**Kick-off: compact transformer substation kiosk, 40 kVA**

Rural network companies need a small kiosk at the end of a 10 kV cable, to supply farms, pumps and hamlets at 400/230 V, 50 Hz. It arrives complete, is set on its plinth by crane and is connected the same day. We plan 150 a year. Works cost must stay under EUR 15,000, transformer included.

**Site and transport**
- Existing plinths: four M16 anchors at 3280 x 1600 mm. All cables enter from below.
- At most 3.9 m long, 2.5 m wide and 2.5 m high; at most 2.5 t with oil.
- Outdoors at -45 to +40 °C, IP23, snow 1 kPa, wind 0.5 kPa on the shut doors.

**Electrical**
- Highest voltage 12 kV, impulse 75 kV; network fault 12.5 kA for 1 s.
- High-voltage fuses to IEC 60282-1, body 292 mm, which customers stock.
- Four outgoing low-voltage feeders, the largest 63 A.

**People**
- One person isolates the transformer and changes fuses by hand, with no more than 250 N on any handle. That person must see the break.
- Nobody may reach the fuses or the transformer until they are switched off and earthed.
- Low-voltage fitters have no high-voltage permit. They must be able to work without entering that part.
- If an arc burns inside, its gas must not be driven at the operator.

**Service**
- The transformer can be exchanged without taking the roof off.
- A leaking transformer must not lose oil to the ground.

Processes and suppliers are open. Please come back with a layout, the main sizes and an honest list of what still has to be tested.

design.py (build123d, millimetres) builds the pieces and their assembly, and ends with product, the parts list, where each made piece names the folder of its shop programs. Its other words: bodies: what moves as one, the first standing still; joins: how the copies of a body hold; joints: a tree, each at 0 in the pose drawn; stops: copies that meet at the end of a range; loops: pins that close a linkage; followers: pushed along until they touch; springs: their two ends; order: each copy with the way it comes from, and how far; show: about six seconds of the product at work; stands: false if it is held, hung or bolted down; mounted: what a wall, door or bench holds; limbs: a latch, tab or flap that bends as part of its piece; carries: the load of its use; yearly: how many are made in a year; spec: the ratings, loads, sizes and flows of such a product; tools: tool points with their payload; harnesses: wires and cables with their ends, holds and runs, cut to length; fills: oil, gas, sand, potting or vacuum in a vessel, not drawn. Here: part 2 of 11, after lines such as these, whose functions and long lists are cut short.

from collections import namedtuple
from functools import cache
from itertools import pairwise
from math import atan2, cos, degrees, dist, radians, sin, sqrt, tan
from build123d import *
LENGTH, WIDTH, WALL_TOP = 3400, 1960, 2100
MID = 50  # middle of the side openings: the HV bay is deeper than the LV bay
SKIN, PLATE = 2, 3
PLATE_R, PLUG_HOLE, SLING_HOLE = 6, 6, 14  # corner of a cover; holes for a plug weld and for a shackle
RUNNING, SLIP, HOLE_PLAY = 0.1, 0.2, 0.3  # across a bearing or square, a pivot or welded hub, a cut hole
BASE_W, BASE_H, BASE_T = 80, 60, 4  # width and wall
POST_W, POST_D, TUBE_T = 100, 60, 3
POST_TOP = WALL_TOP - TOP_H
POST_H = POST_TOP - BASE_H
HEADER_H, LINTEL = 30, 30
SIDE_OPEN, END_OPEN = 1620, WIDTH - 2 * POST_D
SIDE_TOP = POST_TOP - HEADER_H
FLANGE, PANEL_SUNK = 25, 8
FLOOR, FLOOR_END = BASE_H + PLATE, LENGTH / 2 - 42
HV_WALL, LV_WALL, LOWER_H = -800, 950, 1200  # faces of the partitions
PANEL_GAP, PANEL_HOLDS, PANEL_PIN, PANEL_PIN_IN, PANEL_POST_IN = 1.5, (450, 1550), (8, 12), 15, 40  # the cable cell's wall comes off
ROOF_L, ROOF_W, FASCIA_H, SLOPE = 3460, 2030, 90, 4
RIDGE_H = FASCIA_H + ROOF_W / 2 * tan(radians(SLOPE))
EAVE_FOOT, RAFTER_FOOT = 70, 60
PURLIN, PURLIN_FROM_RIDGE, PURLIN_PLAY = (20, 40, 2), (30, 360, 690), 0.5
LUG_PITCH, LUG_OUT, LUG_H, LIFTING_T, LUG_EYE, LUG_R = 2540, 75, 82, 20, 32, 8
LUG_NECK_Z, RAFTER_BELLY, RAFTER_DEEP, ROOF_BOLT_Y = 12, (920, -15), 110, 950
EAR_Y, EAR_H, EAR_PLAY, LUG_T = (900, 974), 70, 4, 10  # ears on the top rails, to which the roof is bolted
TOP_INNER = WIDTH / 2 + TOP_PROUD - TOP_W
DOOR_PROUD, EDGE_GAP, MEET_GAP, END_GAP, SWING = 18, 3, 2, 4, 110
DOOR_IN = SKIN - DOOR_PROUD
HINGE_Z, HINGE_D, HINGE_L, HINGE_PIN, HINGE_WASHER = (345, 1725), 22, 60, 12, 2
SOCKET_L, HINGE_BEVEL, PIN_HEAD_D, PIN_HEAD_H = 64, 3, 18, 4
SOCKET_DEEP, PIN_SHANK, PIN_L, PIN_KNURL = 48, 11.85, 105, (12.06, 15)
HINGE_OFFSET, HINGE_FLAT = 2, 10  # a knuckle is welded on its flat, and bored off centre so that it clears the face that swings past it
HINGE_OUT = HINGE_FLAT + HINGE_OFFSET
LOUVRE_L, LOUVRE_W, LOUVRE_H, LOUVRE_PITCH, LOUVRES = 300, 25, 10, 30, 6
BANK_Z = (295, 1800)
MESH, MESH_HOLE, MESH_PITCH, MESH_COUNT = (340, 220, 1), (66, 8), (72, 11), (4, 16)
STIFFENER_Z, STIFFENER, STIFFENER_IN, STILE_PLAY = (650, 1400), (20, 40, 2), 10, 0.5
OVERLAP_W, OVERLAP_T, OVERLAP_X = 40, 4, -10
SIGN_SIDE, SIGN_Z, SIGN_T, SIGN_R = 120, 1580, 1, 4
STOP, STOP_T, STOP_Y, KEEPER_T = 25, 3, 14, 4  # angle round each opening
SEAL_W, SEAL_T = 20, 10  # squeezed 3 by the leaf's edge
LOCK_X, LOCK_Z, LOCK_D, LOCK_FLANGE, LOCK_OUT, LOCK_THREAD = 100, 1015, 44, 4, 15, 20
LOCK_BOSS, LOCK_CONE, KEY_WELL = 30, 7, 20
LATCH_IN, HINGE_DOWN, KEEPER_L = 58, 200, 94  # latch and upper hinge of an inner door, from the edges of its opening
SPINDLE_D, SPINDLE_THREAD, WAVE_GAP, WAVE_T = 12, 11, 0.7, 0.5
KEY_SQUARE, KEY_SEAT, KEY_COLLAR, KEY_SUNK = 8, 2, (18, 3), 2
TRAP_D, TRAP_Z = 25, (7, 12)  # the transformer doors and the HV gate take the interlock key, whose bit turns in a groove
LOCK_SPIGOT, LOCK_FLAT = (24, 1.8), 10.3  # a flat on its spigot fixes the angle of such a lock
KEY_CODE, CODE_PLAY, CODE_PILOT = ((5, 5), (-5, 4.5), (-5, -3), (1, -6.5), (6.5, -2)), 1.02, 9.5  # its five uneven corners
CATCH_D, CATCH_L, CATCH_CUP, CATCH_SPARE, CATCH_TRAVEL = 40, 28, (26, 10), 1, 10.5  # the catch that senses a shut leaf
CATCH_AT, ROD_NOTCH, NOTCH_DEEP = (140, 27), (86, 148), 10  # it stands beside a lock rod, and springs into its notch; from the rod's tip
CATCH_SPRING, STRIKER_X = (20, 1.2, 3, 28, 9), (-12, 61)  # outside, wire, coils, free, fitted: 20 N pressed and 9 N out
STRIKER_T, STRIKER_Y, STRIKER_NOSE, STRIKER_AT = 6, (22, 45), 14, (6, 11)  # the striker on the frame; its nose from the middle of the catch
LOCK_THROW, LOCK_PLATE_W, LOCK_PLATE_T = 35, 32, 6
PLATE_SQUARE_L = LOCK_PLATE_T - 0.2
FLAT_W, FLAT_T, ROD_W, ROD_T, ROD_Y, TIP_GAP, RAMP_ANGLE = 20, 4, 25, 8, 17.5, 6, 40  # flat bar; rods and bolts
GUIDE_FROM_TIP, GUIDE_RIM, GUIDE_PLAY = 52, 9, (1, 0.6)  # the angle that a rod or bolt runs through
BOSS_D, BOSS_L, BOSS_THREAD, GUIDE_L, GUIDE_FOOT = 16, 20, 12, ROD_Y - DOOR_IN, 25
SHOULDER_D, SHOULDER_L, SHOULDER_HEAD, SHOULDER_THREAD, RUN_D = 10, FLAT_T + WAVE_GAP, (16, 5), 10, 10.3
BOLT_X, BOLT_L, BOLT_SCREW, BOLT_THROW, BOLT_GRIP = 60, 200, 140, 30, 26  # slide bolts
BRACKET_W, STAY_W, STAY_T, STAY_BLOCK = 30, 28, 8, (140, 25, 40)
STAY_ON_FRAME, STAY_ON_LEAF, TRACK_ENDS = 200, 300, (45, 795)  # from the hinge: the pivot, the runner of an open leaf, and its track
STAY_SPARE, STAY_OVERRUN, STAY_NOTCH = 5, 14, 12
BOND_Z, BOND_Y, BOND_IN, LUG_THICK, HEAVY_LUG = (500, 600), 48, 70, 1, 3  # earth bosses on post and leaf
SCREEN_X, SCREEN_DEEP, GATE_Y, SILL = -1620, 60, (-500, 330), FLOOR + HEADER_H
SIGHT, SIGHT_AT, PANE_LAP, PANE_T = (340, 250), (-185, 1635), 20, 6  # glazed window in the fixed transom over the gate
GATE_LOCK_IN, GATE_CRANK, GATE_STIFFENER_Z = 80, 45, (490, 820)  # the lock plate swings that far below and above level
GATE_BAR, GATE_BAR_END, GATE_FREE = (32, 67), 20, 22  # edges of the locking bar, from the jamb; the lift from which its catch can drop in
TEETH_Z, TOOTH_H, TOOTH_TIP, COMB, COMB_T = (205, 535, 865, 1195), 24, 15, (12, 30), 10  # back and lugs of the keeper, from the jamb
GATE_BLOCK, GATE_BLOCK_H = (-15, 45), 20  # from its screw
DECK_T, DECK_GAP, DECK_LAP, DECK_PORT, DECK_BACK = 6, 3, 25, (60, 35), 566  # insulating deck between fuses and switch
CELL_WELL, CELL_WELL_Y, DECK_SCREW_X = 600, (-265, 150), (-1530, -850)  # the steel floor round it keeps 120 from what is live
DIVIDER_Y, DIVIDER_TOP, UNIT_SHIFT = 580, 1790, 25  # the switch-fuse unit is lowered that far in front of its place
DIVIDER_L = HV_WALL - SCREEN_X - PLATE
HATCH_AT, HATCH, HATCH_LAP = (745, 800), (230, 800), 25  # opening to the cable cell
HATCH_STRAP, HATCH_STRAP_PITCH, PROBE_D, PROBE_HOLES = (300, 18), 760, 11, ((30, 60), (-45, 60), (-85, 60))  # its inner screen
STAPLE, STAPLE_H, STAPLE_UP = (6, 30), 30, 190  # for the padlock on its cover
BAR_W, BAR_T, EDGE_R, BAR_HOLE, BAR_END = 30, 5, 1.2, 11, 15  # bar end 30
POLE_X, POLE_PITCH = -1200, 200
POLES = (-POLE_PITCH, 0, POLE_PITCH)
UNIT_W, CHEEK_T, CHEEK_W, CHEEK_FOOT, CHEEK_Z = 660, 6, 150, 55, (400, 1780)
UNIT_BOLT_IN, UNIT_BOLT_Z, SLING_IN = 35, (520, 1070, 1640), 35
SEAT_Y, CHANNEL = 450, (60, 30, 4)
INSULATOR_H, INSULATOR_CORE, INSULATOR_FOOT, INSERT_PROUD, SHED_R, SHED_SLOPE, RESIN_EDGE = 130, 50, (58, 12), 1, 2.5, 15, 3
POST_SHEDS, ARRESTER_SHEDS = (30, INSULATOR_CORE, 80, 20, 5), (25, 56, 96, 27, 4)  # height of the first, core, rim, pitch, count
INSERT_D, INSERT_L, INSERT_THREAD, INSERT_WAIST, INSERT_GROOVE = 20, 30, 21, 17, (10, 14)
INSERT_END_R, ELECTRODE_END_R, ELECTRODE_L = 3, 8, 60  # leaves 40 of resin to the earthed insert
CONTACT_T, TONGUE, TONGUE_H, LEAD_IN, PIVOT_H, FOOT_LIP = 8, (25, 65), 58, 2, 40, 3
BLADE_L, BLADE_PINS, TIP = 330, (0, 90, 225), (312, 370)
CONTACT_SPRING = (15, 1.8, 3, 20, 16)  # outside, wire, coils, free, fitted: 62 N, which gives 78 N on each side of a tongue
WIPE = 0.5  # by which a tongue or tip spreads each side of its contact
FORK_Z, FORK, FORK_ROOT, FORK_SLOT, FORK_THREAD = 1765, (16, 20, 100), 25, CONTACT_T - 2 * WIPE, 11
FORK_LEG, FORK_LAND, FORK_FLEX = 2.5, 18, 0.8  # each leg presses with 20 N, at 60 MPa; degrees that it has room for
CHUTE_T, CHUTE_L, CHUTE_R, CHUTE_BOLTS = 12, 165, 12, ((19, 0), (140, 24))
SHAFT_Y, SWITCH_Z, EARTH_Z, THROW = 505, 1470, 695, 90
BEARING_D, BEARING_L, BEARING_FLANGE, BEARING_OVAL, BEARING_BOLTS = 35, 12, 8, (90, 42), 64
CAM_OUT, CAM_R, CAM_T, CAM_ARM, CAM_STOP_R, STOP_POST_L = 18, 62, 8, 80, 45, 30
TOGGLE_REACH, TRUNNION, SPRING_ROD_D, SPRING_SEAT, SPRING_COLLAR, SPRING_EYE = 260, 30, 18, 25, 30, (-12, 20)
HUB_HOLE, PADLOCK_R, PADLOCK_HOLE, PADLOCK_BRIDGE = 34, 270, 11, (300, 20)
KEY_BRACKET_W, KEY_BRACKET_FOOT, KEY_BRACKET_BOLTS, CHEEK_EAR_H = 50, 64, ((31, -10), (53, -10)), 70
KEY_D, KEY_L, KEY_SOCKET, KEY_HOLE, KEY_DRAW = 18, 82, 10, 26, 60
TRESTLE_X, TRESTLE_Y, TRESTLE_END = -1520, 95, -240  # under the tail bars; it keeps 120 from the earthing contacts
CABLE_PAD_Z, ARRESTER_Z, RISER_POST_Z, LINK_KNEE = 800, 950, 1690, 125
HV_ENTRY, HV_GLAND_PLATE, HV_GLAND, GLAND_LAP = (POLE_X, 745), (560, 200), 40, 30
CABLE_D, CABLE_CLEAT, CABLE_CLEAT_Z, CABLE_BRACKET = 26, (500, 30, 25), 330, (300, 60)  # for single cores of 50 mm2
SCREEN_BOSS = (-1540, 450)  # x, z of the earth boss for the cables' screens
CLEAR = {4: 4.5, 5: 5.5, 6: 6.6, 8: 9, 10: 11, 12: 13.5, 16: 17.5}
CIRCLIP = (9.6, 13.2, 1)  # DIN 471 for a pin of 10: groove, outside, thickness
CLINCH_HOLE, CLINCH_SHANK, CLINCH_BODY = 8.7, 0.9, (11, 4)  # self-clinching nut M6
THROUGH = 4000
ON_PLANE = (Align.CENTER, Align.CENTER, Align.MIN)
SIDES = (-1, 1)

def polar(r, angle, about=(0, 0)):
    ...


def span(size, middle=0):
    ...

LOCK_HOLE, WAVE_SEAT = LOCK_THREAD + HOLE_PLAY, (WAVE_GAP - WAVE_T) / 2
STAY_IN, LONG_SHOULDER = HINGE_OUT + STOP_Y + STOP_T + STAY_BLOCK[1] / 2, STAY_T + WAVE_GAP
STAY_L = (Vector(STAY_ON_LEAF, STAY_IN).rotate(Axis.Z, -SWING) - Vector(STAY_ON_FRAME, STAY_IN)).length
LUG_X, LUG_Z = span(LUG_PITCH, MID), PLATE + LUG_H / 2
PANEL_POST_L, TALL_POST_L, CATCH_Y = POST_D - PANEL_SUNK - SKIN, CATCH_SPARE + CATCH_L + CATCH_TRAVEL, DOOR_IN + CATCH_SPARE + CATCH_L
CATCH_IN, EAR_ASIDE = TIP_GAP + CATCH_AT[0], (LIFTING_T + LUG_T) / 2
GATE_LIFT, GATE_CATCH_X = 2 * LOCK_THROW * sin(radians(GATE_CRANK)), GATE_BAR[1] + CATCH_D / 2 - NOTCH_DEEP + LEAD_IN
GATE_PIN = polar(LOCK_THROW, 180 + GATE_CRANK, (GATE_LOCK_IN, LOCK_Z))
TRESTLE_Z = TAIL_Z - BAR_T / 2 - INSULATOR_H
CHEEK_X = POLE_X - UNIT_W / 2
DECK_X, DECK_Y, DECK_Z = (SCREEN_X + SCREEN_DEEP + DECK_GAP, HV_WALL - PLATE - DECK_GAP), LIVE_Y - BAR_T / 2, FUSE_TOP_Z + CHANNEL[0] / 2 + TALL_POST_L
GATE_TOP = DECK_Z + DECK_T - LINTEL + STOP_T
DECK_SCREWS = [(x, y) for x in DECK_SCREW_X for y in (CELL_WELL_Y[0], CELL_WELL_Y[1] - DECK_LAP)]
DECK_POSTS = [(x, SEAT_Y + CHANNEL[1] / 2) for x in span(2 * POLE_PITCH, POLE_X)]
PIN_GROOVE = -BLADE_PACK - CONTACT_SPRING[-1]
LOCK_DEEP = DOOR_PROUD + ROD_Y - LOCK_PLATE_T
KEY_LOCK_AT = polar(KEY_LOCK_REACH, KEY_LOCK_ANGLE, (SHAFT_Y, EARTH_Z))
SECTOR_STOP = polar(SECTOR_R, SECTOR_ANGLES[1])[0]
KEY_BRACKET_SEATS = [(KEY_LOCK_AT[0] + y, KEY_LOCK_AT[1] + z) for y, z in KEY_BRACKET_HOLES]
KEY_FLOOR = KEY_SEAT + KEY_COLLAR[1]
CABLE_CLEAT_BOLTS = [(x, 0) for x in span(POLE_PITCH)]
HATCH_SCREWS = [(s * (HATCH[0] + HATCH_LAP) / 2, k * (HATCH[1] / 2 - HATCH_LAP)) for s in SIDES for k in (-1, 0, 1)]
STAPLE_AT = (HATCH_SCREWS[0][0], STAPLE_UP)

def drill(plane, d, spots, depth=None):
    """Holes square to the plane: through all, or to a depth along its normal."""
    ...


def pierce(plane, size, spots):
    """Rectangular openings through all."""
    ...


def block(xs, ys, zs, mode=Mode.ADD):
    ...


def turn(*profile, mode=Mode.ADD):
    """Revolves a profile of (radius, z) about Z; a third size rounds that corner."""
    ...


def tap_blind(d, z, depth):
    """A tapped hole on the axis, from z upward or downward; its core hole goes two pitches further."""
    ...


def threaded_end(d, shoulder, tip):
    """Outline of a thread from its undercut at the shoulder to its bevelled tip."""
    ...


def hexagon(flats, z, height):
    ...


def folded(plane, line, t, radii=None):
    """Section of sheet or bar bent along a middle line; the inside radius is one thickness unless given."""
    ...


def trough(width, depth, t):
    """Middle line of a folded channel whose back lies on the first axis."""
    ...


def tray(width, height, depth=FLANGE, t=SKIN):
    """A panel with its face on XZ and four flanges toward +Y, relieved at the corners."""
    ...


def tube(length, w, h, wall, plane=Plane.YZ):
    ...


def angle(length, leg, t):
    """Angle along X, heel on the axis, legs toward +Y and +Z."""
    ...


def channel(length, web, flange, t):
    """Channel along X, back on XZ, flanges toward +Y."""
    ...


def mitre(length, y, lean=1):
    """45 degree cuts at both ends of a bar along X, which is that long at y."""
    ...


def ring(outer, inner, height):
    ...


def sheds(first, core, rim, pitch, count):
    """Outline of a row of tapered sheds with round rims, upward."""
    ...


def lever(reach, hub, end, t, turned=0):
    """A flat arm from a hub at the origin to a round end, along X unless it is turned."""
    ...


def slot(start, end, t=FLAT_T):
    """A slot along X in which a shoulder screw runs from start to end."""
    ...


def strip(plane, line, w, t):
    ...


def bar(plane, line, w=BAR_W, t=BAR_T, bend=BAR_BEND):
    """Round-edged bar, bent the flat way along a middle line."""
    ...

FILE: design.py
@cache
def make_eave():
    """Its web is slit for the lugs, and its foot notched for the ears."""
    with BuildPart() as part:
        extrude(folded(Plane.YZ, [(PLATE / 2, FASCIA_H), (PLATE / 2, PLATE / 2), (EAVE_FOOT, PLATE / 2)], PLATE), amount=ROOF_L / 2, both=True)
        for x in LUG_X:
            block(span(LIFTING_T + HOLE_PLAY, x), (0, PLATE), (LUG_NECK_Z - LEAD_IN, FASCIA_H), Mode.SUBTRACT)
            block(span(LUG_T + 2 * EAR_PLAY, x + EAR_ASIDE), (ROOF_W / 2 - EAR_Y[1] - EAR_PLAY, EAVE_FOOT), (0, PLATE), Mode.SUBTRACT)
    return part.part


@cache
def make_rear_eave():
    with BuildPart() as part:
        add(make_eave())
        mirror(about=Plane.YZ, mode=Mode.REPLACE)
    return part.part


@cache
def make_gable():
    with BuildPart() as part:
        half, bend = ROOF_W / 2 - PLATE, 2 * PLATE
        edge = RIDGE_H - half * tan(radians(SLOPE))
        with BuildSketch(Plane.YZ):
            Polygon((-half, bend), (half, bend), (half, edge), (0, RIDGE_H), (-half, edge), align=None)
        extrude(amount=PLATE)
        extrude(folded(Plane.XZ, [(PLATE / 2, FLANGE), (PLATE / 2, PLATE / 2), (RAFTER_FOOT, PLATE / 2)], PLATE), amount=ROOF_W / 2 - EAVE_FOOT - 1, both=True)
    return part.part


def purlin_notches():
    with BuildSketch(Plane.YZ) as notches:
        for s in SIDES:
            with Locations(*[polar(s * run, -s * SLOPE, (0, RIDGE_H)) for run in PURLIN_FROM_RIDGE]):
                Rectangle(PURLIN[0] + PURLIN_PLAY, 2 * PURLIN[1], rotation=-s * SLOPE)
    extrude(notches.sketch, amount=LIFTING_T, both=True, mode=Mode.SUBTRACT)


@cache
def make_rafter():
    with BuildPart() as part:
        add(make_gable())
        purlin_notches()
    return part.part


@cache
def make_purlin():
    with BuildPart() as part:
        tube(ROOF_L - 2 * PLATE, *PURLIN)
    return part.part


@cache
def make_lifting_rafter():
    """One plate, whose ends stand out through the eaves as lugs. With the kiosk on two lugs, a hoisting factor of 2 and slings at 45 degrees it bears 165 MPa."""
    with BuildPart() as part:
        (belly, low), fascia, tip = RAFTER_BELLY, ROOF_W / 2, ROOF_W / 2 + LUG_OUT
        half = [(belly, low), (belly, LUG_NECK_Z), (fascia, LUG_NECK_Z), (fascia, PLATE), (tip, PLATE), (tip, PLATE + LUG_H), (fascia, PLATE + LUG_H), (fascia, FASCIA_H)]
        with BuildSketch(Plane.YZ) as outline:
            Polygon(*half, (0, RIDGE_H), *[(-y, z) for y, z in half[::-1]], (0, RIDGE_H - RAFTER_DEEP), align=None)
            fillet([corner for corner in outline.vertices() if abs(corner.X) > fascia + 1 or abs(corner.X) < belly + 1 and corner.Y < FASCIA_H], LUG_R)
        extrude(amount=LIFTING_T / 2, both=True)
        purlin_notches()
        drill(Plane.YZ, LUG_EYE, [(s * (fascia + LUG_H / 2), LUG_Z) for s in SIDES])
        drill(Plane.YZ, CLEAR[16], [(s * ROOF_BOLT_Y, LUG_Z) for s in SIDES])
    return part.part


@cache
def make_roof_ear():
    """Welded over the top and down the inner face of a top side rail."""
    with BuildPart() as part:
        inner, outer = (y - TOP_INNER for y in EAR_Y)
        with BuildSketch(Plane.YZ) as outline:
            Polygon((inner, -EAR_H), (0, -EAR_H), (0, 0), (outer, 0), (outer, EAR_H), (inner, EAR_H), align=None)
            fillet(outline.vertices().group_by(Axis.Y)[-1], LUG_R)
        extrude(amount=LUG_T / 2, both=True)
        drill(Plane.YZ, CLEAR[16], [(ROOF_BOLT_Y - TOP_INNER, LUG_Z)])
    return part.part


# ================================================================ Doors
SIDE_LEAF = (SIDE_OPEN / 2 - EDGE_GAP - MEET_GAP, SIDE_TOP - BASE_H - 2 * END_GAP)
END_LEAF = (END_OPEN / 2 - EDGE_GAP - MEET_GAP, POST_H - 2 * END_GAP)
LOUVRE_ROWS = [z - (BASE_H + SIDE_TOP) / 2 + (k - (LOUVRES - 1) / 2) * LOUVRE_PITCH for z in BANK_Z for k in range(LOUVRES)]


def lock_spot(leaf):
    return LOCK_X - MEET_GAP - leaf[0] / 2, LOCK_Z - BASE_H - END_GAP - leaf[1] / 2


def keyed_hole(plane, at, turned=0):
    """Takes the spigot of a trapped-key lock one way only, flat upward unless it is turned."""
    with BuildSketch(plane) as hole, Locations(Pos(*at) * Rot(Z=turned)):
        Circle((LOCK_SPIGOT[0] + HOLE_PLAY) / 2)
        with Locations((0, LOCK_FLAT + HOLE_PLAY / 2)):
            Rectangle(LOCK_D, LOCK_D, align=(Align.CENTER, Align.MIN), mode=Mode.SUBTRACT)
    extrude(hole.sketch, amount=THROUGH, both=True, mode=Mode.SUBTRACT)


def louvre_hood():
    """The punch's shape: highest over the cut at its lower edge, falling to the other three sides."""
    with BuildPart() as hood:
        with BuildSketch(Plane.YZ):
            Polygon((0, -LOUVRE_W / 2), (0, LOUVRE_W / 2), (-LOUVRE_H, -LOUVRE_W / 2), align=None)
        extrude(amount=LOUVRE_L / 2, both=True)
        mitre(LOUVRE_L, 0, -1)
    return hood.part


@cache
def make_side_leaf_left():
    """Folded at top and bottom; its long edges are welded stiles."""
    with BuildPart() as part:
        extrude(folded(Plane.ZY, trough(SIDE_LEAF[1], FLANGE, SKIN), SKIN), amount=SIDE_LEAF[0] / 2, both=True)
        hood = louvre_hood()
        with Locations(*[(0, 0, z) for z in LOUVRE_ROWS]):
            add(hood)
        with Locations(*[(0, SKIN, z) for z in LOUVRE_ROWS]):
            add(hood, mode=Mode.SUBTRACT)
    return part.part


@cache
def make_side_leaf_right():
    with BuildPart() as part:
        add(make_side_leaf_left())
        keyed_hole(Plane.XZ, lock_spot(SIDE_LEAF))
    return part.part


@cache
def make_leaf_stile():
    # Closes a side leaf's edge between its folds
    with BuildPart() as part:
        block(span(PLATE), (SKIN, FLANGE), span(SIDE_LEAF[1] - 2 * SKIN - STILE_PLAY))
        fillet(part.edges().filter_by(Axis.X).group_by(Axis.Y)[0], SKIN)
    return part.part


@cache
def make_end_leaf_left():
    with BuildPart() as part:
        tray(*END_LEAF)
    return part.part


@cache
def make_end_leaf_right():
    with BuildPart() as part:
        tray(*END_LEAF)
        drill(Plane.XZ, LOCK_HOLE, [lock_spot(END_LEAF)])
    return part.part


@cache
def make_side_stiffener():
    with BuildPart() as part:
        tube(SIDE_LEAF[0] - 2 * STIFFENER_IN, *STIFFENER)
    return part.part


@cache
def make_end_stiffener():
    with BuildPart() as part:
        tube(END_LEAF[0] - 2 * STIFFENER_IN, *STIFFENER)
    return part.part


@cache
def make_side_overlap_strip():
    with BuildPart() as part:
        block(span(OVERLAP_W), (-OVERLAP_T, 0), span(SIDE_LEAF[1]))
    return part.part


@cache
def make_end_overlap_strip():
    with BuildPart() as part:
        block(span(OVERLAP_W), (-OVERLAP_T, 0), span(END_LEAF[1]))
    return part.part


@cache
def make_vent_mesh():
    with BuildPart() as part:
        with BuildSketch(Plane.XZ):
            Rectangle(*MESH[:2])
            with GridLocations(*MESH_PITCH, *MESH_COUNT):
                Rectangle(*MESH_HOLE, mode=Mode.SUBTRACT)
        extrude(amount=-MESH[2])
    return part.part


@cache
def make_warning_sign():
    with BuildPart() as part:
        with BuildSketch(Plane.XZ) as outline:
            RegularPolygon(SIGN_SIDE / sqrt(3), 3, rotation=90)
            fillet(outline.vertices(), SIGN_R)
        extrude(amount=SIGN_T)
    return part.part


@cache
def make_side_stop_rail():
    with BuildPart() as part:
        angle(SIDE_OPEN, STOP, STOP_T)
    return part.part


@cache
def make_end_stop_rail():
    with BuildPart() as part:
        angle(END_OPEN, STOP, STOP_T)
    return part.part


@cache
def make_side_stop_upright():
    with BuildPart() as part:
        angle(SIDE_TOP - BASE_H - 2 * STOP, STOP, STOP_T)
    return part.part


@cache
def make_end_stop_upright():
    with BuildPart() as part:
        angle(POST_H - 2 * STOP, STOP, STOP_T)
    return part.part


def seal_frame(width, height):
    block(span(width), (-SEAL_T, 0), span(height))
    pierce(Plane.XZ, (width - 2 * SEAL_W, height - 2 * SEAL_W), [(0, 0)])


@cache
def make_side_door_seal():
    with BuildPart() as part:
        seal_frame(SIDE_OPEN, SIDE_TOP - BASE_H)
    return part.part


@cache
def make_end_door_seal():
    with BuildPart() as part:
        seal_frame(END_OPEN, POST_H)
    return part.part


@cache
def make_hinge_barrel():
    with BuildPart() as part:
        Cylinder(HINGE_D / 2, HINGE_L, align=ON_PLANE)
        chamfer(part.edges().filter_by(GeomType.CIRCLE), 0.5)
        split(bisect_by=Plane.XZ.offset(-HINGE_FLAT), keep=Keep.TOP)
        drill(Plane.XY, HINGE_PIN, [(0, -HINGE_OFFSET)])
    return part.part


@cache
def make_hinge_socket():
    with BuildPart() as part:
        Cylinder(HINGE_D / 2, SOCKET_L, align=ON_PLANE)
        chamfer(part.edges().sort_by(Axis.Z)[-1], HINGE_BEVEL)
        split(bisect_by=Plane.XZ.offset(-HINGE_FLAT), keep=Keep.TOP)
        drill(Plane.XY, HINGE_PIN, [(0, -HINGE_OFFSET)], SOCKET_DEEP)
        with Locations((0, -HINGE_OFFSET, SOCKET_DEEP)):  # the drill's point
            Cone(HINGE_PIN / 2, 0, 0.3 * HINGE_PIN, align=ON_PLANE, mode=Mode.SUBTRACT)
    return part.part


@cache
def make_hinge_washer():
    with BuildPart() as part:
        ring(PIN_HEAD_D, HINGE_PIN + 0.5, HINGE_WASHER)
    return part.part


PIN_BODY = [(0, PIN_L), (PIN_SHANK / 2 - 1, PIN_L), (PIN_SHANK / 2, PIN_L - 2), (PIN_SHANK / 2, PIN_KNURL[1] + 1), (PIN_KNURL[0] / 2, PIN_KNURL[1]), (PIN_KNURL[0] / 2, 0)]
PIN_HEAD = [(PIN_HEAD_D / 2, 0), (PIN_HEAD_D / 2, HINGE_BEVEL - PIN_HEAD_H), (PIN_HEAD_D / 2 - HINGE_BEVEL, -PIN_HEAD_H), (0, -PIN_HEAD_H)]


@cache
def make_hinge_pin():
    """Its knurl is pressed into the barrel from below; the socket turns on its plain end."""
    with BuildPart() as part:
        turn(*PIN_BODY, *PIN_HEAD)
    return part.part


def tapped_boss(length):
    Cylinder(BOSS_D / 2, length, align=ON_PLANE)
    tap_blind(8, length, -BOSS_THREAD)


@cache
def make_guide_post():
    with BuildPart() as part:
        tapped_boss(GUIDE_L)
        Cylinder(GUIDE_FOOT / 2, SKIN, align=ON_PLANE)
    return part.part


@cache
def make_stop_post():
    with BuildPart() as part:
        Cylinder(BOSS_D / 2, STOP_POST_L, align=ON_PLANE)
        chamfer(part.edges().sort_by(Axis.Z)[-1], 1)
    return part.part


@cache
def make_earth_boss():
    with BuildPart() as part:
        tapped_boss(BOSS_L)
    return part.part


def shoulder_screw(shoulder, thread):
    """Hexagon head on z = 0, a plain shoulder and an M8 end below it, undercut so that the shoulder seats."""
    tip = -shoulder - thread
    turn((0, 0), (SHOULDER_D / 2, 0), (SHOULDER_D / 2, -shoulder), *threaded_end(8, -shoulder, tip), (0, tip))
    hexagon(SHOULDER_HEAD[0], 0, SHOULDER_HEAD[1])


@cache
def make_shoulder_screw():
    with BuildPart() as part:
        shoulder_screw(SHOULDER_L, SHOULDER_THREAD)
    return part.part


@cache
def make_long_shoulder_screw():
    with BuildPart() as part:
        shoulder_screw(LONG_SHOULDER, SHOULDER_THREAD)
    return part.part


@cache
def make_stay_block():
    """Hangs under the head of a doorway and carries the stay's pivot."""
    with BuildPart() as part:
        Box(*STAY_BLOCK, align=ON_PLANE)
        tap_blind(8, 0, BOSS_THREAD)
    return part.part


@cache
def make_stay_track():
    """A rib across the leaf's top. The slot's end at the origin stops the open leaf; if wind swings it back, the runner drops into the notch."""
    with BuildPart() as part:
        (near, far), skin = (x - STAY_ON_LEAF for x in TRACK_ENDS), HINGE_OUT + DOOR_IN - STAY_IN
        run, rib, half = STAY_ON_FRAME + STAY_L + STAY_SPARE - STAY_ON_LEAF, skin + BRACKET_W, BRACKET_W / 2
        with BuildSketch() as outline:
            Polygon((near, skin), (far, skin), (far, rib), (run + half, rib), (run + half, half), (-half, half), (-half, rib), (near, rib), align=None)
            fillet(outline.vertices().filter_by_position(Axis.Y, rib, half), STAY_T)
            with Locations((run / 2, 0)):
                SlotOverall(run + SHOULDER_D, RUN_D, mode=Mode.SUBTRACT)
            with Locations((STAY_OVERRUN, -STAY_NOTCH / 2)):
                SlotCenterToCenter(STAY_NOTCH, RUN_D, rotation=90, mode=Mode.SUBTRACT)
        extrude(amount=STAY_T)
    return part.part


@cache
def make_door_stay():
    """Bears 1700 N when 250 N push on the edge of the open leaf."""
    with BuildPart() as part:
        lever(STAY_L, STAY_W, STAY_W, STAY_T)
        drill(Plane.XY, RUN_D, [(0, 0)])
        drill(Plane.XY, 8, [(STAY_L, 0)])  # tapped M8
    return part.part


def lock_housing(root, spigot=()):
    """The flange lies outside on the leaf; the M20 x 1.5 neck points to -Z from its root."""
    neck, bore = LOCK_DEEP - WAVE_GAP, SPINDLE_D / 2
    turn((bore, -neck), *threaded_end(LOCK_THREAD, root, -neck)[::-1], *spigot, (LOCK_D / 2, 0), (LOCK_D / 2, LOCK_FLANGE), (LOCK_BOSS / 2, LOCK_CONE),
         (LOCK_BOSS / 2, LOCK_OUT - 1), (LOCK_BOSS / 2 - 1, LOCK_OUT), (KEY_WELL / 2, LOCK_OUT), (KEY_WELL / 2, KEY_SEAT), (bore, KEY_SEAT))


@cache
def make_lock_housing():
    with BuildPart() as part:
        lock_housing(0)
    return part.part


@cache
def make_trap_lock_housing():
    """The key's bit goes in by the notch and turns in the groove, so it comes out at one position only."""
    with BuildPart() as part:
        across, high = LOCK_SPIGOT
        lock_housing(-high, [(across / 2, -high), (across / 2, 0)])
        block(span(across), (LOCK_FLAT, across), (-high, 0), Mode.SUBTRACT)
        drill(Plane.XY.offset(TRAP_Z[0]), TRAP_D, [(0, 0)], TRAP_Z[1] - TRAP_Z[0])
        drill(Plane.XY.offset(TRAP_Z[1]), TRAP_D - KEY_WELL, [(0, RUNNING - KEY_WELL / 2)], LOCK_OUT)
    return part.part


@cache
def make_lock_spindle():
    """A square for the key outside, another for the plate inside."""
    with BuildPart() as part:
        journal, collar = (SPINDLE_D - RUNNING) / 2, KEY_COLLAR[0] / 2
        turn((0, -LOCK_DEEP), (journal, -LOCK_DEEP), (journal, KEY_SEAT), (collar, KEY_SEAT), (collar, KEY_FLOOR), (0, KEY_FLOOR))
        block(span(KEY_SQUARE), span(KEY_SQUARE), (-LOCK_DEEP - PLATE_SQUARE_L, LOCK_OUT - KEY_SUNK))
        tap_blind(5, -LOCK_DEEP - PLATE_SQUARE_L, SPINDLE_THREAD)
    return part.part


@cache
def make_trap_lock_spindle():
    """Its coded head, sunk in the well, takes neither the service key nor a spanner."""
    with BuildPart() as part:
        add(make_lock_spindle())
        split(bisect_by=Plane.XY.offset(KEY_FLOOR), keep=Keep.BOTTOM)
        with BuildSketch(Plane.XY.offset(KEY_FLOOR)):
            Polygon(*KEY_CODE, align=None)
        extrude(amount=LOCK_OUT - KEY_SUNK - KEY_FLOOR)
    return part.part


@cache
def make_door_catch():
    """Its striker presses it under a lock rod. With the leaf 4.5 ajar it springs into the rod's notch, so the key can't be turned back and drawn."""
    with BuildPart() as part:
        ring(CATCH_D, BOSS_D + SLIP, CATCH_L)
        drill(Plane.XY, CATCH_CUP[0], [(0, 0)], CATCH_CUP[1])
    return part.part


@cache
def make_catch_spring():
    with BuildPart() as part:
        outside, wire, *_, fitted = CATCH_SPRING
        ring(outside, outside - 2 * wire, fitted)
    return part.part


@cache
def make_catch_striker():
    """Reaches from the left leaf to the right leaf's lower catch, which is thus pressed only when the overlap strip holds the left leaf."""
    with BuildPart() as part:
        (root, tip), foot, y = STRIKER_X, DOOR_IN + PLATE / 2, CATCH_Y + PLATE / 2
        strip(Plane.XY, [(root - FLAT_W, foot), (root, foot), (root, y), (tip, y)], FLAT_W, PLATE)
    return part.part


@cache
def make_frame_striker():
    """Hangs from the head of a doorway, and presses the upper catch only when the leaf is home in its frame."""
    with BuildPart() as part:
        (front, back), low = STRIKER_Y, STOP_T + STRIKER_AT[1] - CATCH_IN
        with BuildSketch(Plane.YZ) as outline:
            Polygon((front, 0), (front, low + STRIKER_NOSE + front - CATCH_Y), (CATCH_Y, low + STRIKER_NOSE), (CATCH_Y, low), (back, low), (back, 0), align=None)
            fillet(outline.vertices().sort_by_distance((back, low))[0], STRIKER_NOSE)
        extrude(amount=STRIKER_T / 2, both=True)
    return part.part


@cache
def make_earth_post():
    """The catches and the deck stand on the same post."""
    with BuildPart() as part:
        tapped_boss(TALL_POST_L)
        Cylinder(GUIDE_FOOT / 2, SKIN, align=ON_PLANE)
    return part.part


@cache
def make_lock_plate():
    with BuildPart() as part:
        with BuildSketch():
            SlotCenterToCenter(2 * LOCK_THROW, LOCK_PLATE_W)
            Rectangle(KEY_SQUARE + RUNNING, KEY_SQUARE + RUNNING, mode=Mode.SUBTRACT)
        extrude(amount=LOCK_PLATE_T)
        drill(Plane.XY, 8, [(s * LOCK_THROW, 0) for s in SIDES])  # tapped M8
    return part.part


def lock_rod(to_frame, notched=False):
    """The ramp on its tip draws the leaf onto the seal. A wind suction of 0.5 kPa gives it 50 MPa."""
    tip = to_frame - LOCK_THROW - TIP_GAP
    block((-ROD_W / 2, tip), span(ROD_W), (0, ROD_T))
    drill(Plane.XY, RUN_D, [(0, 0)])
    if notched:
        block([tip - x for x in ROD_NOTCH], (ROD_W / 2 - NOTCH_DEEP, ROD_W / 2), (0, ROD_T), Mode.SUBTRACT)
    split(bisect_by=Plane((tip, 0, ROD_T), z_dir=(-sin(radians(RAMP_ANGLE)), 0, cos(radians(RAMP_ANGLE)))), keep=Keep.TOP)


@cache
def make_lower_lock_rod():
    with BuildPart() as part:
        lock_rod(LOCK_Z - BASE_H)
    return part.part


@cache
def make_lower_side_lock_rod():
    with BuildPart() as part:
        lock_rod(LOCK_Z - BASE_H, notched=True)
    return part.part


@cache
def make_side_lock_rod():
    with BuildPart() as part:
        lock_rod(SIDE_TOP - LOCK_Z, notched=True)
    return part.part


@cache
def make_end_lock_rod():
    with BuildPart() as part:
        lock_rod(POST_TOP - LOCK_Z)
    return part.part


@cache
def make_slide_bolt():
    """Tip at the origin, grip bent up at the far end."""
    with BuildPart() as part:
        strip(Plane.XZ, [(0, FLAT_T / 2), (BOLT_L, FLAT_T / 2), (BOLT_L, BOLT_GRIP)], ROD_W, FLAT_T)
        slot(BOLT_SCREW - BOLT_THROW, BOLT_SCREW)
    return part.part


def guide_angle(t):
    """Its foot is welded on a leaf's skin, close to the frame; a rod of that thickness runs through it along X."""
    strip(Plane.XZ, [(GUIDE_FOOT, FLAT_T / 2), (0, FLAT_T / 2), (0, GUIDE_L + t + GUIDE_RIM)], ROD_W + 2 * GUIDE_RIM, FLAT_T)
    block(span(FLAT_T), span(ROD_W + GUIDE_PLAY[0]), span(t + GUIDE_PLAY[1], GUIDE_L + t / 2), Mode.SUBTRACT)


@cache
def make_rod_guide():
    with BuildPart() as part:
        guide_angle(ROD_T)
    return part.part


@cache
def make_slide_guide():
    with BuildPart() as part:
        guide_angle(FLAT_T)
    return part.part


@cache
def make_latch_keeper():
    with BuildPart() as part:
        angle(KEEPER_L, STOP, KEEPER_T)
    return part.part


# ================================================================ HV bay: screens
GATE_W = GATE_Y[1] - GATE_Y[0]
DRIVE_PANEL_Y = (GATE_Y[1] + END_OPEN / 2) / 2


@cache
def make_screen_panel():
    with BuildPart() as part:
        extrude(folded(Plane.XY, trough(GATE_Y[0] + END_OPEN / 2, SCREEN_DEEP, PLATE), PLATE), amount=WALL_TOP - FLOOR)
        drill(Plane.YZ, PLUG_HOLE, [(BOND_Y, BOND_Z[0] - FLOOR)], -END_OPEN)
    return part.part


@cache
def make_drive_panel():
    with BuildPart() as part:
        extrude(folded(Plane.XY, trough(END_OPEN / 2 - GATE_Y[1], SCREEN_DEEP, PLATE), PLATE), amount=WALL_TOP - FLOOR)
        drill(Plane.XZ, HUB_HOLE, [(DRIVE_PANEL_Y - SHAFT_Y, z - FLOOR) for z in (SWITCH_Z, EARTH_Z)])
        drill(Plane.XZ, KEY_HOLE, [(DRIVE_PANEL_Y - KEY_LOCK_AT[0], KEY_LOCK_AT[1] - FLOOR)])
        x, z = DRIVE_PANEL_Y - HATCH_AT[0], HATCH_AT[1] - FLOOR
        pierce(Plane.XZ, HATCH, [(x, z)])
        drill(Plane.XZ, CLINCH_HOLE, [(x + u, z + v) for u, v in HATCH_SCREWS])
        pierce(Plane.XZ, [v + SLIP for v in STAPLE], [(x + STAPLE_AT[0], z + STAPLE_AT[1])])
        drill(Plane.YZ, CLEAR[8], [(PANEL_POST_IN, z - FLOOR) for z in PANEL_HOLDS], -END_OPEN)
    return part.part


@cache
def make_padlock_bridge():
    """Both handles are padlocked to it when the switch is off and the earth is on."""
    with BuildPart() as part:
        strip(Plane.XZ, trough(*PADLOCK_BRIDGE, PLATE), BRACKET_W, PLATE)
        drill(Plane.XY, PADLOCK_HOLE, [(x, 0) for x in span(SWITCH_Z - EARTH_Z - 2 * PADLOCK_R)])
    return part.part


@cache
def make_cable_cover():
    """Toothed washers on its bare screw seats bond it to the drive panel."""
    with BuildPart() as part:
        with BuildSketch():
            RectangleRounded(HATCH[0] + 2 * HATCH_LAP, HATCH[1] + 2 * HATCH_LAP, PLATE_R)
        extrude(amount=SKIN)
        drill(Plane.XY, CLEAR[6], HATCH_SCREWS)
        pierce(Plane.XY, [v + LEAD_IN for v in STAPLE], [STAPLE_AT])
    return part.part


@cache
def make_padlock_staple():
    """Welded in from behind, it stands through the cable cover. The padlock's key stays with whoever earths the cable's feeding end."""
    with BuildPart() as part:
        with BuildSketch(Plane.YZ) as outline:
            with Locations((0, -PLATE)):
                Rectangle(STAPLE[1], PLATE + STAPLE_H, align=(Align.CENTER, Align.MIN))
                Rectangle(STAPLE[1] + 2 * STAPLE[0], STAPLE[0], align=(Align.CENTER, Align.MAX))
            fillet(outline.vertices().group_by(Axis.Y)[-1], PADLOCK_HOLE)
        extrude(amount=STAPLE[0] / 2, both=True)
        drill(Plane.YZ, PADLOCK_HOLE, [(0, STAPLE_H / 2)])
    return part.part


@cache
def make_hatch_screen():
    """Keeps hands off the risers when the cover is off; a voltage detector reaches each phase through its own hole, a finger doesn't."""
    with BuildPart() as part:
        with BuildSketch():
            RectangleRounded(*[v - 2 * EDGE_GAP for v in HATCH], PLATE_R)
        extrude(amount=PANE_T)
        drill(Plane.XY, PROBE_D, PROBE_HOLES)
        drill(Plane.XY, CLEAR[5] + LEAD_IN, [(0, v) for v in span(HATCH_STRAP_PITCH)])  # with room to shrink in the cold
    return part.part


@cache
def make_hatch_strap():
    """Spans the hatch on the inside, and carries its screen."""
    with BuildPart() as part:
        strip(Plane.XZ, trough(*HATCH_STRAP, PLATE), BRACKET_W, PLATE)
        drill(Plane.XY, 5, [(0, 0)])  # tapped M5
    return part.part


@cache
def make_gate_transom():
    """The welded front of the switch cell, whose upper contacts stay live; the blades are seen through its window."""
    with BuildPart() as part:
        tray(GATE_W, WALL_TOP - GATE_TOP)
        with BuildSketch(Plane.XZ), Locations((SIGHT_AT[0], SIGHT_AT[1] - (GATE_TOP + WALL_TOP) / 2)):
            RectangleRounded(*SIGHT, PANE_LAP)
        extrude(amount=-SKIN, mode=Mode.SUBTRACT)
    return part.part


@cache
def make_window_pane():
    """Bonded on from inside, so that a blast presses it onto its seat."""
    with BuildPart() as part:
        with BuildSketch():
            RectangleRounded(SIGHT[0] + 2 * PANE_LAP, SIGHT[1] + 2 * PANE_LAP, PANE_LAP)
        extrude(amount=PANE_T)
    return part.part


@cache
def make_switch_cell_floor():
    """With the deck plates it shuts the switch cell off from the fuse cell below."""
    with BuildPart() as part:
        screen, flange, jamb = SCREEN_X + PLATE, SCREEN_X + SCREEN_DEEP + 1, MID - SIDE_OPEN / 2 - POST_W - 2 * DECK_GAP
        wall, post, back = PANEL_SUNK + SKIN + 1 - WIDTH / 2, -END_OPEN / 2, CELL_WELL_Y[1]
        with BuildSketch():
            Polygon((screen, post + 2 * PLATE), (flange, post + 2 * PLATE), (flange, wall), (jamb, wall), (jamb, post), (HV_WALL, post), (HV_WALL, back), (screen, back), align=None)
        extrude(amount=PLATE)
        block((screen, flange), span(4 * PLATE, GATE_Y[0]), (0, PLATE), Mode.SUBTRACT)
        block(span(CELL_WELL, POLE_X), CELL_WELL_Y, (0, PLATE), Mode.SUBTRACT)
        drill(Plane.XY, 5, DECK_SCREWS)  # tapped M5
    return part.part


def deck_ports():
    """The middle bars pass the seam between the deck plates with 15 of air all round."""
    with BuildSketch() as ports:
        with Locations(*[(POLE_X + x, DECK_Y) for x in POLES]):
            RectangleRounded(*DECK_PORT, PLATE_R)
    extrude(ports.sketch, amount=DECK_T, mode=Mode.SUBTRACT)


@cache
def make_front_deck_plate():
    """Unscrewed, with the cable dead, to service the switch."""
    with BuildPart() as part:
        block(DECK_X, (CELL_WELL_Y[0] - DECK_LAP, DECK_Y), (0, DECK_T))
        deck_ports()
        drill(Plane.XY, CLEAR[5], DECK_SCREWS)
    return part.part


@cache
def make_rear_deck_plate():
    """Slides in between two rows of insulators; its slots pass the cheeks and the interlock bar."""
    with BuildPart() as part:
        ear, mouth = (SCREEN_X + 2 * PLATE + DECK_GAP, GATE_Y[1] + PLATE + UNIT_SHIFT + DECK_GAP), 2 * (DECK_BACK - DIVIDER_Y + CHEEK_W + DECK_GAP)
        with BuildSketch() as outline:
            Polygon((DECK_X[0], DECK_Y), (DECK_X[1], DECK_Y), (DECK_X[1], DECK_BACK), (ear[0], DECK_BACK), ear, (DECK_X[0], ear[1]), align=None)
            fillet(outline.vertices().sort_by_distance((DECK_X[0], ear[1]))[0], PLATE_R)
            for near, far in ((CHEEK_X - BOSS_L - CAM_T, CHEEK_X + CHEEK_T), (CHEEK_X + UNIT_W - CHEEK_T, CHEEK_X + UNIT_W)):
                with Locations(((near + far) / 2, DECK_BACK)):
                    RectangleRounded(far - near + 2 * DECK_GAP, mouth, DECK_GAP + 1, mode=Mode.SUBTRACT)
        extrude(amount=DECK_T)
        deck_ports()
        drill(Plane.XY, CLEAR[8], DECK_POSTS)
    return part.part


@cache
def make_gate_sill():
    with BuildPart() as part:
        tube(GATE_W, POST_D, HEADER_H, SKIN)
    return part.part


@cache
def make_gate_lintel():
    with BuildPart() as part:
        tube(GATE_W, LINTEL, LINTEL, SKIN)
    return part.part


@cache
def make_screen_header():
    """Shuts the slot between the screens and the top end rail, so that no arc gas comes down on the operator."""
    with BuildPart() as part:
        tube(2 * TOP_INNER, LINTEL, LINTEL, SKIN)
    return part.part


@cache
def make_hv_gate():
    """Opens on the fuse cell only."""
    with BuildPart() as part:
        middle = (SILL + GATE_TOP) / 2
        tray(GATE_W - 2 * EDGE_GAP, GATE_TOP - SILL - 2 * END_GAP)
        keyed_hole(Plane.XZ, (GATE_LOCK_IN - GATE_W / 2, LOCK_Z - middle), GATE_CRANK)
    return part.part

def teeth(across, t):
    """One rounded tooth at each locking point of the gate."""
    with BuildSketch() as row, Locations(*[(sum(across) / 2, z) for z in TEETH_Z]):
        RectangleRounded(across[1] - across[0], TOOTH_H, PLATE)
    extrude(row.sketch, amount=t)


@cache
def make_gate_keeper():
    """Welded up the jamb. The gate shuts on its back, which covers the gap; each lug takes 1.2 kN at 0.1 bar."""
    with BuildPart() as part:
        block((0, COMB[0]), (SILL + END_GAP, GATE_TOP - END_GAP), (0, COMB_T))
        teeth((0, COMB[1]), COMB_T)
    return part.part


@cache
def make_gate_locking_bar():
    """The lock plate lifts it by the cross slot, until its four teeth clear the keeper's lugs."""
    with BuildPart() as part:
        block(GATE_BAR, (TEETH_Z[0] - round(GATE_LIFT) - GATE_BAR_END, TEETH_Z[-1] + GATE_BAR_END), (0, ROD_T))
        teeth((TOOTH_TIP, GATE_BAR[1]), ROD_T)
        catch, half_chord = GATE_TOP - CATCH_IN, sqrt((CATCH_D / 2) ** 2 - (GATE_CATCH_X - GATE_BAR[1]) ** 2)
        block((GATE_BAR[1] - NOTCH_DEEP, GATE_BAR[1]), (catch - round(GATE_LIFT) - half_chord - LEAD_IN, catch - GATE_FREE + half_chord), (0, ROD_T), Mode.SUBTRACT)
        swing = GATE_PIN[0] - GATE_LOCK_IN + LOCK_THROW
        with BuildSketch():
            with Locations(*[(sum(GATE_BAR) / 2, z - GATE_LIFT / 2) for z in TEETH_Z]):
                SlotCenterToCenter(GATE_LIFT + LEAD_IN, RUN_D, rotation=90)
            with Locations((GATE_PIN[0] - swing / 2, GATE_PIN[1])):
                SlotCenterToCenter(swing + 1, RUN_D)
        extrude(amount=ROD_T, mode=Mode.SUBTRACT)
    return part.part


@cache
def make_gate_block():
    """Welded on the gate behind each tooth; the locking bar slides on it."""
    with BuildPart() as part:
        block(span(GATE_BLOCK_H), GATE_BLOCK, (0, GUIDE_L))
        tap_blind(8, GUIDE_L, -BOSS_THREAD)
    return part.part


@cache
def make_divider():
    """Parts the cable cell from the switch, and carries both."""
    with BuildPart() as part:
        tray(DIVIDER_L, DIVIDER_TOP - FLOOR, t=PLATE)
        x, z = HV_WALL - DIVIDER_L / 2 - POLE_X, (FLOOR + DIVIDER_TOP) / 2
        drill(Plane.XZ, CLEAR[10], [(x + s * (UNIT_W / 2 - UNIT_BOLT_IN), v - z) for s in SIDES for v in UNIT_BOLT_Z])
        drill(Plane.XZ, CLEAR[10], [(x + u, v - z) for u in POLES for v in (ARRESTER_Z, RISER_POST_Z)])
        drill(Plane.XZ, PLUG_HOLE, [(x + POLE_X - SCREEN_BOSS[0], SCREEN_BOSS[1] - z)])
    return part.part


@cache
def make_cable_bracket():
    """Stands off the divider and carries the cable cleat."""
    with BuildPart() as part:
        strip(Plane.XY, trough(CABLE_BRACKET[0], HV_ENTRY[1] - CABLE_CLEAT[1] - DIVIDER_Y - PLATE, PLATE), CABLE_BRACKET[1], PLATE)
        drill(Plane.XZ, CLEAR[8], CABLE_CLEAT_BOLTS)
    return part.part


@cache
def make_cable_cleat():
    """Two of them grip the three cables, so that their weight stays off the risers."""
    with BuildPart() as part:
        block(span(CABLE_CLEAT[0]), (0, CABLE_CLEAT[1]), span(CABLE_CLEAT[2]))
        drill(Plane.XY, CABLE_D, [(x, 0) for x in POLES])
        drill(Plane.XZ, CLEAR[8], CABLE_CLEAT_BOLTS)
    return part.part


# ================================================================ HV bay: load-break switch, fuses and earthing switch
def cheek():
    """Outer face on YZ, foot on XZ; the shafts drop into open slots."""
    y = SHAFT_Y - DIVIDER_Y
    extrude(folded(Plane.XY, [(CHEEK_T / 2, -CHEEK_W), (CHEEK_T / 2, -CHEEK_T / 2), (CHEEK_FOOT, -CHEEK_T / 2)], CHEEK_T), amount=CHEEK_Z[1] - CHEEK_Z[0])
    for z in (SWITCH_Z - CHEEK_Z[0], EARTH_Z - CHEEK_Z[0]):
        drill(Plane.YZ, BEARING_D + SLIP, [(y, z)])
        pierce(Plane.YZ, (CHEEK_W, BEARING_D + SLIP), [(y - CHEEK_W / 2, z)])
        drill(Plane.YZ, 6, [(y, z + s * BEARING_BOLTS / 2) for s in SIDES])  # tapped M6
    drill(Plane.XZ, CLEAR[10], [(UNIT_BOLT_IN, z - CHEEK_Z[0]) for z in UNIT_BOLT_Z])
    drill(Plane.YZ, SLING_HOLE, [(-SLING_IN, CHEEK_Z[1] - CHEEK_Z[0] - SLING_IN)])


@cache
def make_front_cheek():
    """The ear under the earthing shaft's slot carries the key lock."""
    with BuildPart() as part:
        cheek()
        tip, top = KEY_LOCK_AT[0] + SECTOR_STOP - KEY_BRACKET_FOOT - DIVIDER_Y, EARTH_Z - (BEARING_D + SLIP) / 2 - CHEEK_Z[0]
        block((0, CHEEK_T), (tip, -CHEEK_W), (top - CHEEK_EAR_H, top))
        drill(Plane.YZ, 6, [(y - DIVIDER_Y, z - CHEEK_Z[0]) for y, z in KEY_BRACKET_SEATS])  # tapped M6
        drill(Plane.YZ, BOSS_D + HOLE_PLAY, [(SHAFT_Y - DIVIDER_Y, z - CHEEK_Z[0]) for z in (SWITCH_Z + TOGGLE_REACH, EARTH_Z - TOGGLE_REACH)])
    return part.part


@cache
def make_rear_cheek():
    with BuildPart() as part:
        cheek()
        mirror(about=Plane.YZ, mode=Mode.REPLACE)
    return part.part


@cache
def make_insulator_channel():
    with BuildPart() as part:
        channel(UNIT_W - 2 * CHEEK_T, *CHANNEL)
        drill(Plane.XZ, CLEAR[10], [(x, 0) for x in POLES])
    return part.part


@cache
def make_trestle_beam():
    """Carries the insulators at the earthing contacts of phases A and B; the wall bushing holds that of phase C."""
    with BuildPart() as part:
        channel(HV_WALL - TRESTLE_X, *CHANNEL)
        drill(Plane.XZ, CLEAR[10], [(POLE_X + x - (HV_WALL + TRESTLE_X) / 2, 0) for x in POLES[:2]])
    return part.part


TRESTLE_ARM_Y = (TRESTLE_END, TRESTLE_Y - CHANNEL[0] / 2)


@cache
def make_trestle_arm():
    """Carries the insulator under the far corner of phase A."""
    with BuildPart() as part:
        channel(TRESTLE_ARM_Y[1] - TRESTLE_ARM_Y[0], *CHANNEL)
        drill(Plane.XZ, CLEAR[10], [(POLES[0] - sum(TRESTLE_ARM_Y) / 2, 0)])
    return part.part


@cache
def make_trestle_leg():
    with BuildPart() as part:
        channel(TRESTLE_Z - FLOOR, *CHANNEL)
    return part.part


INSERT = [(0, 0), (INSERT_D / 2, 0), (INSERT_D / 2, INSERT_GROOVE[0]), *[(INSERT_WAIST / 2, z) for z in INSERT_GROOVE], (INSERT_D / 2, INSERT_GROOVE[1])]


def insert_body(length, end_r):
    """Grooved to key in the resin; the buried end is rounded against discharges."""
    with BuildPart() as body:
        with BuildSketch(Plane.XZ) as section:
            Polygon(*INSERT, (INSERT_D / 2, length), (0, length), align=None)
            fillet(section.vertices().sort_by_distance((INSERT_D / 2, length))[0], end_r)
        revolve(axis=Axis.Z)
    return body.part


@cache
def make_insulator_insert():
    with BuildPart() as part:
        add(insert_body(INSERT_L, INSERT_END_R))
        tap_blind(10, 0, INSERT_THREAD)
    return part.part


@cache
def make_insulator_electrode():
    """The live insert; it reaches down inside the upper sheds and draws the field off their surface."""
    with BuildPart() as part:
        add(insert_body(ELECTRODE_L, ELECTRODE_END_R))
        tap_blind(10, 0, INSERT_THREAD)
    return part.part


@cache
def make_post_insulator():
    """The live insert stands proud, so that the bar is clamped on metal."""
    with BuildPart() as part:
        core, top, (foot, high) = INSULATOR_CORE / 2, INSULATOR_H - INSERT_PROUD, INSULATOR_FOOT
        turn((0, 0), (foot / 2, 0), (foot / 2, high), (core, high + foot / 2 - core), *sheds(*POST_SHEDS), (core, top, RESIN_EDGE), (0, top))
        add(insert_body(INSERT_L, INSERT_END_R), mode=Mode.SUBTRACT)
        add(Pos(Z=INSULATOR_H) * Rot(X=180) * insert_body(ELECTRODE_L, ELECTRODE_END_R), mode=Mode.SUBTRACT)
    return part.part


@cache
def make_contact_block():
    """A bolted foot with a tongue that twin blades grip; its edge is bevelled to lead them on. Lips astride the bar keep it from turning."""
    with BuildPart() as part:
        block(span(CONTACT_T), TONGUE, (0, TONGUE_H))
        chamfer(part.edges().group_by(Axis.Z)[-1].filter_by(Axis.Y), LEAD_IN)
        block(span(BAR_W + 2 * FOOT_LIP), (-BAR_END, TONGUE[1]), (-FOOT_LIP, CONTACT_T))
        block(span(BAR_W + SLIP), (-BAR_END, TONGUE[1]), (-FOOT_LIP, 0), Mode.SUBTRACT)
        drill(Plane.XY, BAR_HOLE, [(0, 0)])
    return part.part


@cache
def make_pivot_block():
    with BuildPart() as part:
        add(make_contact_block())
        drill(Plane.YZ, SHOULDER_D + SLIP, [(sum(TONGUE) / 2, PIVOT_H)])
    return part.part


@cache
def make_switch_blade():
    with BuildPart() as part:
        bar(Plane.XZ, [(-BAR_END, BAR_T / 2), (BLADE_L, BAR_T / 2)])
        drill(Plane.XY, SHOULDER_D + SLIP, [(x, 0) for x in BLADE_PINS])
    return part.part


@cache
def make_arcing_tip():
    """Leaves its fork after the main contact has parted. It is relieved under the floating blade, which thus bears on the jaw with 0.9 of wipe."""
    with BuildPart() as part:
        block(TIP, span(FORK[1]), span(CONTACT_T))
        fillet(part.edges().filter_by(Axis.X), LEAD_IN)
        block((TIP[0], BLADE_L + LEAD_IN), span(FORK[1]), (CONTACT_T / 2 - 2 * WIPE, CONTACT_T / 2), Mode.SUBTRACT)
    return part.part


@cache
def make_blade_pin():
    with BuildPart() as part:
        r, root, tip, flank = SHOULDER_D / 2, CIRCLIP[0] / 2, PIN_GROOVE - 4, PIN_GROOVE - CIRCLIP[2] - RUNNING
        turn((0, tip), (r - 0.5, tip), (r, tip + 0.5), (r, flank), (root, flank), (root, PIN_GROOVE), (r, PIN_GROOVE), (r, 0), (BOSS_D / 2, 0), (BOSS_D / 2, 2), (BOSS_D / 2 - 1, 3), (0, 3))
    return part.part


@cache
def make_contact_spring():
    with BuildPart() as part:
        outside, wire, *_, fitted = CONTACT_SPRING
        ring(outside, outside - 2 * wire, fitted)
    return part.part


@cache
def make_arcing_fork():
    """The tip of a shut blade lies free between the thin legs; on its way out their lands grip it before the main contact parts."""
    with BuildPart() as part:
        Box(*FORK, align=ON_PLANE)
        land = FORK[2] - FORK_LAND
        with BuildSketch(Plane.XZ):
            with Locations((0, (FORK_ROOT + land) / 2)):
                SlotOverall(land - FORK_ROOT, FORK[0] - 2 * FORK_LEG, rotation=90)
            with Locations((0, land)):
                Rectangle(FORK_SLOT, 2 * FORK_LAND)
        extrude(amount=FORK[1], both=True, mode=Mode.SUBTRACT)
        chamfer(part.edges().group_by(Axis.Z)[-1].filter_by(Axis.Y).sort_by(Axis.X)[1:3], LEAD_IN)
        tap_blind(6, 0, FORK_THREAD)
        drill(Plane.YZ, CLEAR[5], [(0, CHUTE_BOLTS[0][0])])
    return part.part
